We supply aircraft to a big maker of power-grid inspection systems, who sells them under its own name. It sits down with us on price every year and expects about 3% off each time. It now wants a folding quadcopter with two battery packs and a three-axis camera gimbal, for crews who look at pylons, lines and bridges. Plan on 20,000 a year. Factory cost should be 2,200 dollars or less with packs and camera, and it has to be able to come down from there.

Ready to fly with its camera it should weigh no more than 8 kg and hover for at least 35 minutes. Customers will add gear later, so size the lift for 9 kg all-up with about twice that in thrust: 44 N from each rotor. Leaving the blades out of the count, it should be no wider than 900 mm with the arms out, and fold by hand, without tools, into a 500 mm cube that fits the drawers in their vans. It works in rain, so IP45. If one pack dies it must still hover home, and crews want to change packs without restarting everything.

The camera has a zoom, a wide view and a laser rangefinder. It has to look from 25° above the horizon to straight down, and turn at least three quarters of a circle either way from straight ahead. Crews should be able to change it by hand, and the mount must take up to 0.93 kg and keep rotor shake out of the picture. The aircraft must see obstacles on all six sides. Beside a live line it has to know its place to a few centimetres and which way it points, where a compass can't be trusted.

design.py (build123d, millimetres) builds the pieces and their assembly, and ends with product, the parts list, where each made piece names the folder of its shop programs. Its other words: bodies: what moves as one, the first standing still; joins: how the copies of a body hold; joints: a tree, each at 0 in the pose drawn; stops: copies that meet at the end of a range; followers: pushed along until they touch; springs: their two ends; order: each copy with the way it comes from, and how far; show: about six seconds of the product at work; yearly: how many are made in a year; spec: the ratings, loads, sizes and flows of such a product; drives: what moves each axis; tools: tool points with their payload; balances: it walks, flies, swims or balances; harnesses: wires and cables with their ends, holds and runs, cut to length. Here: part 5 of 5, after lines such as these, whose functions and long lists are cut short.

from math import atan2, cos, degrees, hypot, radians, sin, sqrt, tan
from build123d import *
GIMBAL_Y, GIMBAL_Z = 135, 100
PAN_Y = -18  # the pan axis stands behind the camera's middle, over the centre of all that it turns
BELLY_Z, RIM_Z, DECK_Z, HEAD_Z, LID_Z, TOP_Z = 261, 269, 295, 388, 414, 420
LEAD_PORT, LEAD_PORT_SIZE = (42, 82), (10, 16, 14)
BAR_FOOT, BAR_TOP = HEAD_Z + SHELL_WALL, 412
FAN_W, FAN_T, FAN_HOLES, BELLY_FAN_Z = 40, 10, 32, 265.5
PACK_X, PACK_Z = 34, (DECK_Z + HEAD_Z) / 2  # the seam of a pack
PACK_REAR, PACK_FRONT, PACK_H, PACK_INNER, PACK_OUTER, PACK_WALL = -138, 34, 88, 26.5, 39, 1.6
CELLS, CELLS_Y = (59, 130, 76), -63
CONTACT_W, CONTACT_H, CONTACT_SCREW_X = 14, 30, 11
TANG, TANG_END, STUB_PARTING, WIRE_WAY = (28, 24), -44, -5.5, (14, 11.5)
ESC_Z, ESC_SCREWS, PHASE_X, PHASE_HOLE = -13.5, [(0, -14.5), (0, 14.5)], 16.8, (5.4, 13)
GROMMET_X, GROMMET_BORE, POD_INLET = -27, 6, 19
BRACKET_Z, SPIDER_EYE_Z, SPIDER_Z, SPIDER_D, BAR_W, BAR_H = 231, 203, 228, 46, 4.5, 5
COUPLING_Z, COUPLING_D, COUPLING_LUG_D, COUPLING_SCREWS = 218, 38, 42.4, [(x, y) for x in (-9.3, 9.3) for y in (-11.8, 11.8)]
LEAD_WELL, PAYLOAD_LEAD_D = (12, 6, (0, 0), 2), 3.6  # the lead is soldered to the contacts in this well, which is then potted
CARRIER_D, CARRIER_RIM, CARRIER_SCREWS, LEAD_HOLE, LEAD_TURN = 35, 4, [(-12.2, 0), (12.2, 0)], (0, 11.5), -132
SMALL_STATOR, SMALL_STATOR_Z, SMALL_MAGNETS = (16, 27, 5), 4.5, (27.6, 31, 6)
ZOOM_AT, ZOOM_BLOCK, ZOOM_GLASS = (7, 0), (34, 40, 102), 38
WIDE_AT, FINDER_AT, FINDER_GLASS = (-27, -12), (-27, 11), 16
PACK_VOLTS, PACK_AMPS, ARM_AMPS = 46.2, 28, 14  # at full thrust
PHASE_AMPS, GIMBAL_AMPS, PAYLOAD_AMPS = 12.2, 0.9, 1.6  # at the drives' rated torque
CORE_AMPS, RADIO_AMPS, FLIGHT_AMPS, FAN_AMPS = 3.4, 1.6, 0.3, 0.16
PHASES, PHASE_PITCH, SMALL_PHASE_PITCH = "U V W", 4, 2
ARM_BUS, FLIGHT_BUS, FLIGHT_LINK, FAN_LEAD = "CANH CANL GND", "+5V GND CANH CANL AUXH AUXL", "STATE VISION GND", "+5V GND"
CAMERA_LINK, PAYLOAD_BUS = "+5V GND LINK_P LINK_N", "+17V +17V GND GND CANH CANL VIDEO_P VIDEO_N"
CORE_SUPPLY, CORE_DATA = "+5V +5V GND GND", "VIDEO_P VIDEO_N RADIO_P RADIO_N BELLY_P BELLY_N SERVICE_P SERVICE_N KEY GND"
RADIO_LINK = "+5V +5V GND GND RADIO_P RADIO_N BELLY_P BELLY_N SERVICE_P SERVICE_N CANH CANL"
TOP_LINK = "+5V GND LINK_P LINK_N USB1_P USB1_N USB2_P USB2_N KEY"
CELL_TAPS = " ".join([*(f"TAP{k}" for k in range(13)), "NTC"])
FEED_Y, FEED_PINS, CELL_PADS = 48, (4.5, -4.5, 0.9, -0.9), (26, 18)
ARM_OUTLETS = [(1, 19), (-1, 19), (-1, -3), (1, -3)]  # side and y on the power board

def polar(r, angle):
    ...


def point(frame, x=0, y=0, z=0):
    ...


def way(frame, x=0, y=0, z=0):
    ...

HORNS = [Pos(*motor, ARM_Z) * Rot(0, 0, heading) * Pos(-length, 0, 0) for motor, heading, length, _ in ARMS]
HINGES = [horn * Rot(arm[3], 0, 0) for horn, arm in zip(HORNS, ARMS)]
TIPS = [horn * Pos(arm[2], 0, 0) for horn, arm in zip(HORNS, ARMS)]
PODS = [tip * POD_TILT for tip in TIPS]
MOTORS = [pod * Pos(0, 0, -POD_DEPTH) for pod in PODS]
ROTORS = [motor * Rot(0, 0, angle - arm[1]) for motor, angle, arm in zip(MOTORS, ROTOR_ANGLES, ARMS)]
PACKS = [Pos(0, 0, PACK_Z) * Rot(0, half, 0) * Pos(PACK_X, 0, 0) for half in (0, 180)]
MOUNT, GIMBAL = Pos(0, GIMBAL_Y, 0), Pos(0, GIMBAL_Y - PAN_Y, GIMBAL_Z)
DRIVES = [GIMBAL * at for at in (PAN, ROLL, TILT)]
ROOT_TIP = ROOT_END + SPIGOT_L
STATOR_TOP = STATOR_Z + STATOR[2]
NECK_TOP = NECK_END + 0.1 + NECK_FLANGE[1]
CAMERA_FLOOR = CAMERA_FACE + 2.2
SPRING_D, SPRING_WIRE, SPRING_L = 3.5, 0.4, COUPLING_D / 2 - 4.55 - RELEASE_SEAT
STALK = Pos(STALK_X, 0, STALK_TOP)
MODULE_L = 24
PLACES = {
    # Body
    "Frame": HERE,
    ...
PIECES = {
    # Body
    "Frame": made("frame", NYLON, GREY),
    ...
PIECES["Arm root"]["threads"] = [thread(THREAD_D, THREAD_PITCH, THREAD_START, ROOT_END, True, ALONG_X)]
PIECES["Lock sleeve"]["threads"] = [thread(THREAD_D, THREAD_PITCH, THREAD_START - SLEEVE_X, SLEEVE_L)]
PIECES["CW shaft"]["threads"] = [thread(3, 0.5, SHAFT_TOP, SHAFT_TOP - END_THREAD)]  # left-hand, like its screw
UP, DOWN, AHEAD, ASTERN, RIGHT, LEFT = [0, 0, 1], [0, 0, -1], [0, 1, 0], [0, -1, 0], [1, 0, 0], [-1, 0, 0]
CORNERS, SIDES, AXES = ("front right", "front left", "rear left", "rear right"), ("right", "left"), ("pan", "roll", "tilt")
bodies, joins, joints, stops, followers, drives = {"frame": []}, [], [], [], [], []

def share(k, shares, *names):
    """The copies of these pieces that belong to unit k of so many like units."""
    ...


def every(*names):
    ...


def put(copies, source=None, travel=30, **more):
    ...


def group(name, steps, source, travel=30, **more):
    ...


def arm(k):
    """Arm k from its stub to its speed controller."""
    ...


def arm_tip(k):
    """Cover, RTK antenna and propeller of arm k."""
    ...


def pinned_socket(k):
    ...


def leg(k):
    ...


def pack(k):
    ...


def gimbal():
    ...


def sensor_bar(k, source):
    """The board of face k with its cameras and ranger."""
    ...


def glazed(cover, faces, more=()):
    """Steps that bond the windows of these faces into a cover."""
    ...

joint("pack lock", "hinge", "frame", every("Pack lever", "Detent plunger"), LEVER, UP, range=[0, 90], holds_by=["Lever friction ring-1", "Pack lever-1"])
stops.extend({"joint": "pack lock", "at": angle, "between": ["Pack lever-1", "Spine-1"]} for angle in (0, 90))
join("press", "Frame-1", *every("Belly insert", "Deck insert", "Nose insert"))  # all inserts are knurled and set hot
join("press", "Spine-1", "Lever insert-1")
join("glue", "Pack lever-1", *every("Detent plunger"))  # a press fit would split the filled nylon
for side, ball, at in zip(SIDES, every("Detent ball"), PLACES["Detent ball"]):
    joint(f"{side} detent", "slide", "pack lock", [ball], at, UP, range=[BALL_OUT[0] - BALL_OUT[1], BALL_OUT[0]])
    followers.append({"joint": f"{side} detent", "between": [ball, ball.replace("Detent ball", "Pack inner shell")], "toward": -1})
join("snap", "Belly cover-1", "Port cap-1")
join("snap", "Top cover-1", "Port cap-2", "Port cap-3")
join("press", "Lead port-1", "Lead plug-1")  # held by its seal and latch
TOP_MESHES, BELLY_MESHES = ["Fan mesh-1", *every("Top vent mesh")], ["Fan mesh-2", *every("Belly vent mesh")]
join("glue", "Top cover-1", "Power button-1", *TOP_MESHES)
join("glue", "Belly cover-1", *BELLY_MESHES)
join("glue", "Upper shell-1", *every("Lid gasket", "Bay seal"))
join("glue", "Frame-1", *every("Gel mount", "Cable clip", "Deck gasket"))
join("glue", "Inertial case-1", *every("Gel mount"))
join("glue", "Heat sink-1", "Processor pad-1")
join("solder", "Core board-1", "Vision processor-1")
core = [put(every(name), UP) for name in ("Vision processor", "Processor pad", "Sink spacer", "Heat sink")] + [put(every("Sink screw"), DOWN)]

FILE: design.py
# Machine screws go in with medium threadlocker, which has no join of its own
order = [
    # Structure
    put("Frame-1"),
    put(every("Belly insert", "Cable clip"), DOWN),
    put(every("Deck insert"), UP),
    put(every("Nose insert"), AHEAD),
    *(step for k in range(4) for step in arm(k)),
    put("Deck gasket-1", UP),
    *group("spine", [put("Spine-1"), put("Lever insert-1", ASTERN)], UP),
    *group(
        "shell",
        [
            *glazed("Upper shell-1", (0, 1, 2, 3), ["Pilot window-1"]),
            put(every("Contact block"), path=[[0, 20, 0], [0, 0, 100]]), put(every("Contact screw", "Bay seal"), ASTERN)
        ],
        UP, 110
    ),
    put(every("Deck screw"), DOWN, 40),
    put(every("Head screw"), UP, 40),
    # Electronics
    put("Power board-1", DOWN),
    put(["Radio board-1", "Fan-2", "Lead port-1"], DOWN),
    put(every("Lower board screw", "Belly fan screw", "Lead port screw"), DOWN),
    put(every("Gel mount"), UP, 130),
    *group("inertial block", [put("Inertial case-1"), put("Flight controller-1", UP), put(every("Flight screw"), UP)], UP, 130),
    put(every("Core post"), UP, 130),
    *group("core", [put("Core board-1"), *core], UP, 80),
    put(every("Core screw", "Upper post"), UP, 80),
    *(put(copies, UP, 60) for copies in ("Fan-1", "Fan duct-1", every("Duct screw"))),
    *(step for k in range(4) for step in sensor_bar(k, UP)),
    *sensor_bar(4, DOWN),
    put(every("Belly board screw"), DOWN),
    *sensor_bar(5, UP),
    put(every("Top board screw"), UP),
    # Covers
    *(step for k in range(4) for step in arm_tip(k)),
    put("Lid gasket-1", UP),
    *group(
        "top",
        [
            *glazed("Top cover-1", (5,), share(1, 2, "Lamp lens", "Beacon dome")),
            put(["Port cap-2", "Port cap-3"], UP), put(["Power button-1", *TOP_MESHES], DOWN)
        ],
        UP
    ),
    put(every("Top screw", "Top post screw"), UP),
    put("Leg tie-1", DOWN),
    *(step for k in range(2) for step in pinned_socket(k)),
    put(every("Leg screw", "Heel screw"), DOWN),
    *group("belly", [*glazed("Belly cover-1", (4,), share(0, 2, "Lamp lens", "Beacon dome")), put("Port cap-1", DOWN), put(BELLY_MESHES, UP)], DOWN),
    put(every("Belly screw"), DOWN),
    # Payload, legs and packs
    *gimbal(),
    *(step for k in range(2) for step in leg(k) + pack(k)),
    *group("lever", [put("Pack lever-1"), put(every("Detent plunger", "Detent ball"), AHEAD)], ASTERN),
    *(put(copy, ASTERN) for copy in every("Lever friction ring", "Lever screw")),
]


# ======== Wiring
# +5V   three step-downs on the power board: the flight controller alone; radio and belly; core, sensor faces and fans, each branch fused
# Each rotor motor: the speed controller in its pod, by three phase leads; supply and the motors' own CAN bus come down the arm's harness
# Pan, roll and tilt motors and their Hall sensors: the driver behind each, on the payload's CAN bus through the hollow shafts
# Cameras and rangers: a serializer on each of the six sensor boards, one pair each to the core board
# Top fan: core board. Belly fan: power board. Power key: by way of core and power board to both packs
# There are no brakes and no stop button: a stick command stops the motors

COLOURS = ("white", "yellow", "blue", "green", "grey", "violet", "orange", "brown")
SIGNAL, FINE, MOTOR_WIRE, PACK_WIRE = "AWG28 silicone", "AWG30 PTFE", "AWG16 silicone", "AWG12 silicone"
PAN_WIRE = f"{FINE} flex"  # finely stranded, for the bend under the pan shaft
POWER, RADIO, CORE = every("Power board", "Radio board", "Core board")


def socket(board, ref, **more):
    return {"board": board, "ref": ref, **more}


def lead(copy, at, out, frame=Location(), **more):
    return {"on": copy, "by": "lead", "at": point(frame, *at), "out": way(frame, *out), **more}


def led(frame, *points):
    return [point(frame, *p) for p in points]


def cores(pins, amps):
    """Net, pin, colour and current of each wire of a cable."""
    for k, net in enumerate(pins.split()):
        colour = "red" if net.startswith(("+", "PACK", "CELLS")) else "black" if net in ("GND", "MINUS") else COLOURS[k % len(COLOURS)]
        yield net, str(k + 1), colour, amps if colour in ("red", "black") or pins == PHASES else 0.02


def wires(pins, a, b, size=SIGNAL, amps=0.02):
    return [[net, f"{a}.{pin}", f"{b}.{pin}", f"{size} {colour}", current] for net, pin, colour, current in cores(pins, amps)]


def jumper(name, after, a, b, pins, amps, via, size=SIGNAL, **more):
    """A harness with two ends, wired pin to pin."""
    run = {"via": ["a", *via, "b"], **({"cover": "twisted"} if "_P" in pins or "CAN" in pins else {})}
    return {"name": name, "after": after, "ends": {"a": a, "b": b}, "runs": [run], "wires": wires(pins, "a", "b", size, amps), **more}


def arm_harness(k):
    """Threaded and soldered while the arm is on the bench; plugged in the body."""
    side, front, pod, esc = ARM_OUTLETS[k][0], k < 2, PODS[k], f"Speed controller-{k + 1}"
    clip, later = PLACES["Cable clip"][k], "Lower board screw-1"

    def inboard(length, *points):
        return ["clip", length, *([side * x, y, z] for x, y, z in points)]

    ends = {
        "supply": socket(POWER, f"J{3 + k}", after=later),
        "bus": socket(POWER, f"J{7 + k}", after=later),
        "radio": socket(RADIO, f"J{3 + k}", exit=[side, 0, 0] if front else ASTERN, after=later),
        "pod supply": socket(esc, "J1", out=way(pod, *UP)),
        "pod bus": socket(esc, "J2"),
        "aerial": socket(share(k % 2, 2, "Front antenna strip" if front else "Rear antenna strip")[0], "J1"),
    }
    holds = {
        "clip": {"by": f"Cable clip-{k + 1}", "at": point(clip), "along": AHEAD, "after": later},
        "grommet": {"by": f"Tube grommet-{k + 1}", "at": point(TIPS[k], GROMMET_X), "along": way(TIPS[k], 1)},
    }
    slack = [382, [side * 33, 104, 279]] if front else [355, [side * 33, -111, 280]]  # a bow of spare length for the fold
    runs = [
        {"via": ["clip", *slack, point(HORNS[k], TANG_END - 4, 0, -2.5), *led(HINGES[k], (0, 0, 0), (ROOT_TIP, 0, 0)), "grommet"], "cover": "braid"},
        ["grommet", 26, "pod supply"],
        ["grommet", 27, "pod bus"],
        ["grommet", 54, "aerial"],
    ]
    cables = [{"kind": "coax", "d": 1.13, "from": "radio", "to": "aerial"}]
    if front:
        runs += [[*inboard(47, (43, 62, 280)), "supply"], [*inboard(75, (38, 62, 275), (30, 40, 270)), "bus"]]
        runs.append([*inboard(146, (48, 52, 277), (48, 0, 276), (53, -22, 277), (51, -34, 278)), "radio"])
    else:
        ends.update(receiver=socket(RADIO, f"J{5 + k}", exit=ASTERN, after=later), helix=lead(f"RTK antenna-{k - 1}", (-6, 0, 2), DOWN, pod * STALK))
        runs += [[*inboard(65, (45, -60, 279)), "supply"], [*inboard(85, (41, -60, 275), (31, -25, 270)), "bus"]]
        runs += [[*inboard(23), "radio"], [*inboard(28), "receiver"], ["grommet", 89, *led(pod, (-8, 6, 5), (6, 14, 2), (13, 4, 12)), "helix"]]
        cables.append({"kind": "coax", "d": 1.13, "from": "receiver", "to": "helix"})
    supply = [[f"ARM{k + 1}>VBAT", "supply.2", "pod supply.1", f"{MOTOR_WIRE} red", ARM_AMPS], ["GND", "supply.1", "pod supply.2", f"{MOTOR_WIRE} black", ARM_AMPS]]
    strands = supply + wires(ARM_BUS, "bus", "pod bus")
    return {"name": f"Arm, {CORNERS[k]}", "after": f"Pin screw-{k + 1}", "ends": ends, "holds": holds, "runs": runs, "wires": strands, "cables": cables}


def rotor_leads(k):
    esc, motor = f"Speed controller-{k + 1}", MOTORS[k]
    stator = lead(f"Rotor stator-{k + 1}", (PHASE_X, 0, STATOR_TOP), UP, motor, row=way(motor, *AHEAD), pitch=PHASE_PITCH)
    return jumper(f"Phases, {CORNERS[k]}", esc, stator, socket(esc, "J3", out=way(motor, *DOWN)), PHASES, PHASE_AMPS, [23.5], MOTOR_WIRE)


def gimbal_leads(k):
    driver, frame = f"Gimbal driver-{k + 1}", DRIVES[k] * Rot(0, 0, LEAD_TURN)  # the leads pass through the board and are soldered on its open back
    stator = lead(f"Gimbal stator-{k + 1}", (*LEAD_HOLE, SMALL_STATOR_Z - 1.5), DOWN, frame, row=way(frame, 1), pitch=SMALL_PHASE_PITCH)
    return jumper(f"Phases, {AXES[k]}", driver, stator, socket(driver, "J3", out=way(frame, *UP)), PHASES, GIMBAL_AMPS, [6.2], FINE)


def gimbal_bus(k, after, to, length, *points):
    """The payload bus from driver k through its hollow shaft."""
    via = [length, *led(DRIVES[k], (0, 0, -2), (0, 0, NECK_TOP)), *led(GIMBAL, *points)]
    start = socket(f"Gimbal driver-{k + 1}", "J2", fitted_in_place=True)
    size = PAN_WIRE if AXES[k] == "pan" else FINE
    return jumper(f"Bus through {AXES[k]}", f"Driver screw-{2 * k + 1}", start, socket(to, "J1", after=after), PAYLOAD_BUS, PAYLOAD_AMPS / 2, via, size)


def pack_harnesses(k):
    name, frame, board, cells, x = SIDES[k], PACKS[k], f"Pack board-{k + 1}", f"Cell stack-{k + 1}", (PACK_X, -PACK_X)[k]
    face, foot, after = CELLS_Y + CELLS[1] / 2, PACK_Z - CONTACT_H / 2, f"Pack button-{k + 1}"
    tabs = lead(cells, (CELL_PADS[0], face, -CELL_PADS[1]), AHEAD, frame, row=way(frame, 1), pitch=2 * FEED_PINS[0])
    key = lead(after, (0, PACK_REAR + 3, 5), UP, frame)
    spots = {"rear": (3, -118), "front": (24, -8.5)}
    tapes = {end: {"by": "tape", "on": cells, "at": point(frame, *p, CELLS[2] / 2 + 1.1), "along": way(frame, *polar(1, 79))} for end, p in spots.items()}
    # The block's own leads hang through the deck; the power board goes onto them and is soldered from the open belly
    roots = {str(i + 1): [x + offset, FEED_Y, foot] for i, offset in enumerate(FEED_PINS)}
    blades = lead(f"Contact block-{k + 1}", (x, FEED_Y, foot), DOWN, pins=roots)
    pins = f"PACK{k + 1} GND DATA{k + 1} KEY"
    feed = wires(pins, "a", "b", PACK_WIRE, PACK_AMPS)[:2] + wires(pins, "a", "b")[2:]
    return [
        jumper(f"Cells, {name}", after, tabs, socket(board, "J1", out=ASTERN), "CELLS MINUS", PACK_AMPS, [18], PACK_WIRE),
        jumper(f"Taps, {name}", after, lead(cells, (6, face, 5), AHEAD, frame), socket(board, "J3"), CELL_TAPS, 0.05, [28]),
        jumper(
            f"Key, {name}", after, key, socket(board, "J4"), "KEY GND", 0.02,
            [48, *led(frame, (1, -133, 34)), "rear", 112, "front", 46, *led(frame, (27, 12, 34))], holds=tapes
        ),
        jumper(f"Feed, {name}", POWER, blades, socket(POWER, f"J{k + 1}", out=UP), pins, PACK_AMPS, [39], wires=feed),
    ]


def sensor_link(name, board, ref, via, **more):
    pins = f"+5V>+5V_{ref} GND LINK_P>{name.upper()}_P LINK_N>{name.upper()}_N"
    return jumper(f"Sensors, {name}", "@sensors 4", socket(board, "J1", keyed="label"), socket(CORE, ref, keyed="label"), pins, 0.3, via, **more)


PAYLOAD_LEAD = {
    "name": "Payload lead",
    "after": "Lead plug-1",
    "ends": {
        "a": lead("Lead plug-1", (LEAD_PORT[0], LEAD_PORT[1] + 7, BELLY_Z - 4), AHEAD),
        "b": lead("Socket contact-1", (0, GIMBAL_Y, SPIDER_Z), UP, by="solder", pitch=1.5, row=RIGHT),
    },
    "runs": [["a", 84, [24, 118, 254], "b"]],
    "cables": [
        {
            "kind": "8x0.08 screened cable", "d": PAYLOAD_LEAD_D, "from": "a", "to": "b",
            "cores": [[net, pin, pin, *rest] for net, pin, *rest in cores(PAYLOAD_BUS, PAYLOAD_AMPS / 2)]
        }
    ],
}
TOP_FAN_LEAD = lead("Fan-1", (-FAN_W / 2, 4, FAN_T / 2), LEFT, PLACES["Fan"][0])
BELLY_FAN_LEAD = lead("Fan-2", (-8, -FAN_W / 2, FAN_T / 2), ASTERN, PLACES["Fan"][1])
PORT_LEAD = lead("Lead port-1", (0, -LEAD_PORT_SIZE[1] / 2, 8), ASTERN, PLACES["Lead port"][0])
PORT_PINS = PAYLOAD_BUS.replace("CANH CANL", "CANH>AUXH CANL>AUXL")
CONTACT_LEAD = lead("Gimbal contact-1", (0, GIMBAL_Y, COUPLING_Z - 2.5), DOWN)
REAR_TAPE = {"tape": {"by": "tape", "on": "Upper shell-1", "at": [20, -40, BAR_FOOT + 1.2], "along": AHEAD}}
harnesses = [
    *(harness(k) for harness in (arm_harness, rotor_leads) for k in range(4)),
    *pack_harnesses(0),
    *pack_harnesses(1),
    jumper("Radio link", "Lower board screw-1", socket(POWER, "J14"), socket(RADIO, "J1"), RADIO_LINK.replace("+5V", "+5V_RADIO>+5V"), RADIO_AMPS / 2, [32]),
    jumper("Belly fan", "Lower board screw-1", BELLY_FAN_LEAD, socket(POWER, "J16"), FAN_LEAD.replace("+5V", "+5V_FAN"), FAN_AMPS, [24]),
    jumper("Payload port", "Lower board screw-1", PORT_LEAD, socket(POWER, "J15"), PORT_PINS, PAYLOAD_AMPS / 2, [60]),
    jumper(
        "Flight bus", "@inertial block", socket(POWER, "J13"), socket("Flight controller-1", "J1"),
        FLIGHT_BUS.replace("+5V", "+5V_FLIGHT>+5V"), FLIGHT_AMPS, [50, [-2, 60, 320]]
    ),
    jumper("Flight link", "@inertial block", socket("Flight controller-1", "J2"), socket(CORE, "J3", after="@core"), FLIGHT_LINK, 0.02, [62, [18, 50, 340]]),
    jumper(
        "Core supply", "@inertial block", socket(POWER, "J11"), socket(CORE, "J1", after="@core"),
        CORE_SUPPLY, CORE_AMPS / 2, [70, [-9.5, 45, 345]], "AWG24 silicone"
    ),
    jumper("Core data", "@inertial block", socket(POWER, "J12"), socket(CORE, "J2", after="@core"), CORE_DATA, 0.02, [70, [9, 45, 345]]),
    jumper("Top fan", "Duct screw-1", TOP_FAN_LEAD, socket(CORE, "J9"), FAN_LEAD.replace("+5V", "+5V_J9"), FAN_AMPS, [32]),
    sensor_link("front", "Front sensor bar-1", "J4", [55]),
    sensor_link("rear", "Rear sensor bar-1", "J5", [75, "tape", 140, [22, 36, 394], [31, 64, 386]], holds=REAR_TAPE),
    sensor_link("right", "Side sensor bar-1", "J6", [108, [40, 6, 397], [41, 40, 396], [42, 68, 384]]),
    sensor_link("left", "Side sensor bar-2", "J7", [108, [-40, 6, 397], [-41, 40, 396], [-42, 68, 384]]),
    jumper(
        "Sensors, belly", "Belly board screw-1", socket("Belly board-1", "J1", keyed="label"),
        socket(RADIO, "J2", keyed="label"), "+5V GND LINK_P>BELLY_P LINK_N>BELLY_N", 0.7, [34]
    ),
    jumper("Sensors, top", "Top board screw-1", socket("Top board-1", "J1"), socket(CORE, "J8"), TOP_LINK.replace("+5V", "+5V>+5V_J8"), 0.6, [95, [-22, 52, 402]]),
    PAYLOAD_LEAD,
    jumper(  # long enough to plug in before the pan motor is pressed home; it then lies in one turn
        "Gimbal inlet", "Gimbal contact-1", CONTACT_LEAD, socket("Gimbal driver-1", "J1"), PAYLOAD_BUS, PAYLOAD_AMPS / 2,
        [66, *led(DRIVES[0], (-6, 2, -12.5), (-4, 11, -12), (8, 9, -12), (12, -2, -12), (6, -11, -12), (0, -14.8, -9.2))], FINE
    ),
    gimbal_bus(0, "@gimbal base", "Gimbal driver-2", 167, (0, PAN_Y - 10, 75), (0, PAN_Y - 25, 79.6), (0, -58, 78.5), (0, -98, 46), (0, -101.5, 27)),
    gimbal_bus(1, "@roll motor", "Gimbal driver-3", 150, (14, -68.3, 0), (45, -69, 0), (61, -44, 0)),
    gimbal_bus(2, "@tilt motor", "Camera board-1", 72, (27, -8, 0), (27, -20, 0), (23.5, -27, 1)),
    *(gimbal_leads(k) for k in range(3)),
    *(
        jumper(
            f"Module, {name}", "@zoom", lead(copy, at, out, GIMBAL), socket("Camera board-1", ref), CAMERA_LINK.replace("LINK", name.upper()), amps, via, FINE
        )
        for name, copy, at, out, ref, amps, via in (
            ("zoom", "Zoom block-1", (ZOOM_AT[0], -ZOOM_BLOCK[1] / 2, 40), ASTERN, "J2", 0.7, [13]),
            ("wide", "Wide camera-1", (*WIDE_AT, CAMERA_FLOOR + MODULE_L), UP, "J3", 0.12, [23]),
            ("range", "Rangefinder-1", (*FINDER_AT, CAMERA_FLOOR + MODULE_L), UP, "J4", 0.2, [90, point(GIMBAL, -25, -16, 36)]),
        )
    ),
]


def flying(turns, seconds, **gimbal_move):
    rotors = {f"{corner} rotor": (-360 if k % 2 else 360) * turns for k, corner in enumerate(CORNERS)}
    return {"move": {**rotors, **gimbal_move}, "seconds": seconds, "steady": True}


SPRING_ENDS = [point(PLACES["Release spring"][0], z=z) for z in (0, SPRING_L)]
product = {
    "name": "Folding inspection quadcopter",
    "yearly": 20000,
    "pieces": PIECES,
    "bodies": bodies,
    "joins": joins,
    "joints": joints,
    "stops": stops,
    "followers": followers,
    "drives": drives,
    "springs": [{"copy": "Release spring-1", "from": ["frame", SPRING_ENDS[0]], "to": ["payload release", SPRING_ENDS[1]]}],
    "tools": [{"on": "Payload socket-1", "at": point(MOUNT, z=COUPLING_Z), "payload_kg": 0.93}],
    "balances": True,
    "harnesses": harnesses,
    "order": order,
    "show": [
        flying(3, 1.5, tilt=90),
        flying(6, 1.5, pan=130, roll=15, tilt=60),
        flying(9, 1.5, pan=10, roll=-20, tilt=110),
        flying(12, 1.5, pan=0, roll=0, tilt=0),
    ],
    "spec": {
        "grams": 7000,  # 6.3 kg with packs, and 0.7 kg of gimbal camera
        "volts": 46.2,
        "ip": 45,  # gaskets and filter meshes above, a draining belly joint below, and a conformal coat on every board
        "loads": [{"on": f"Motor pod-{k + 1}", "newtons": 44, "way": way(PODS[k], *UP), "at": point(MOTORS[k])} for k in range(4)],
    },
}
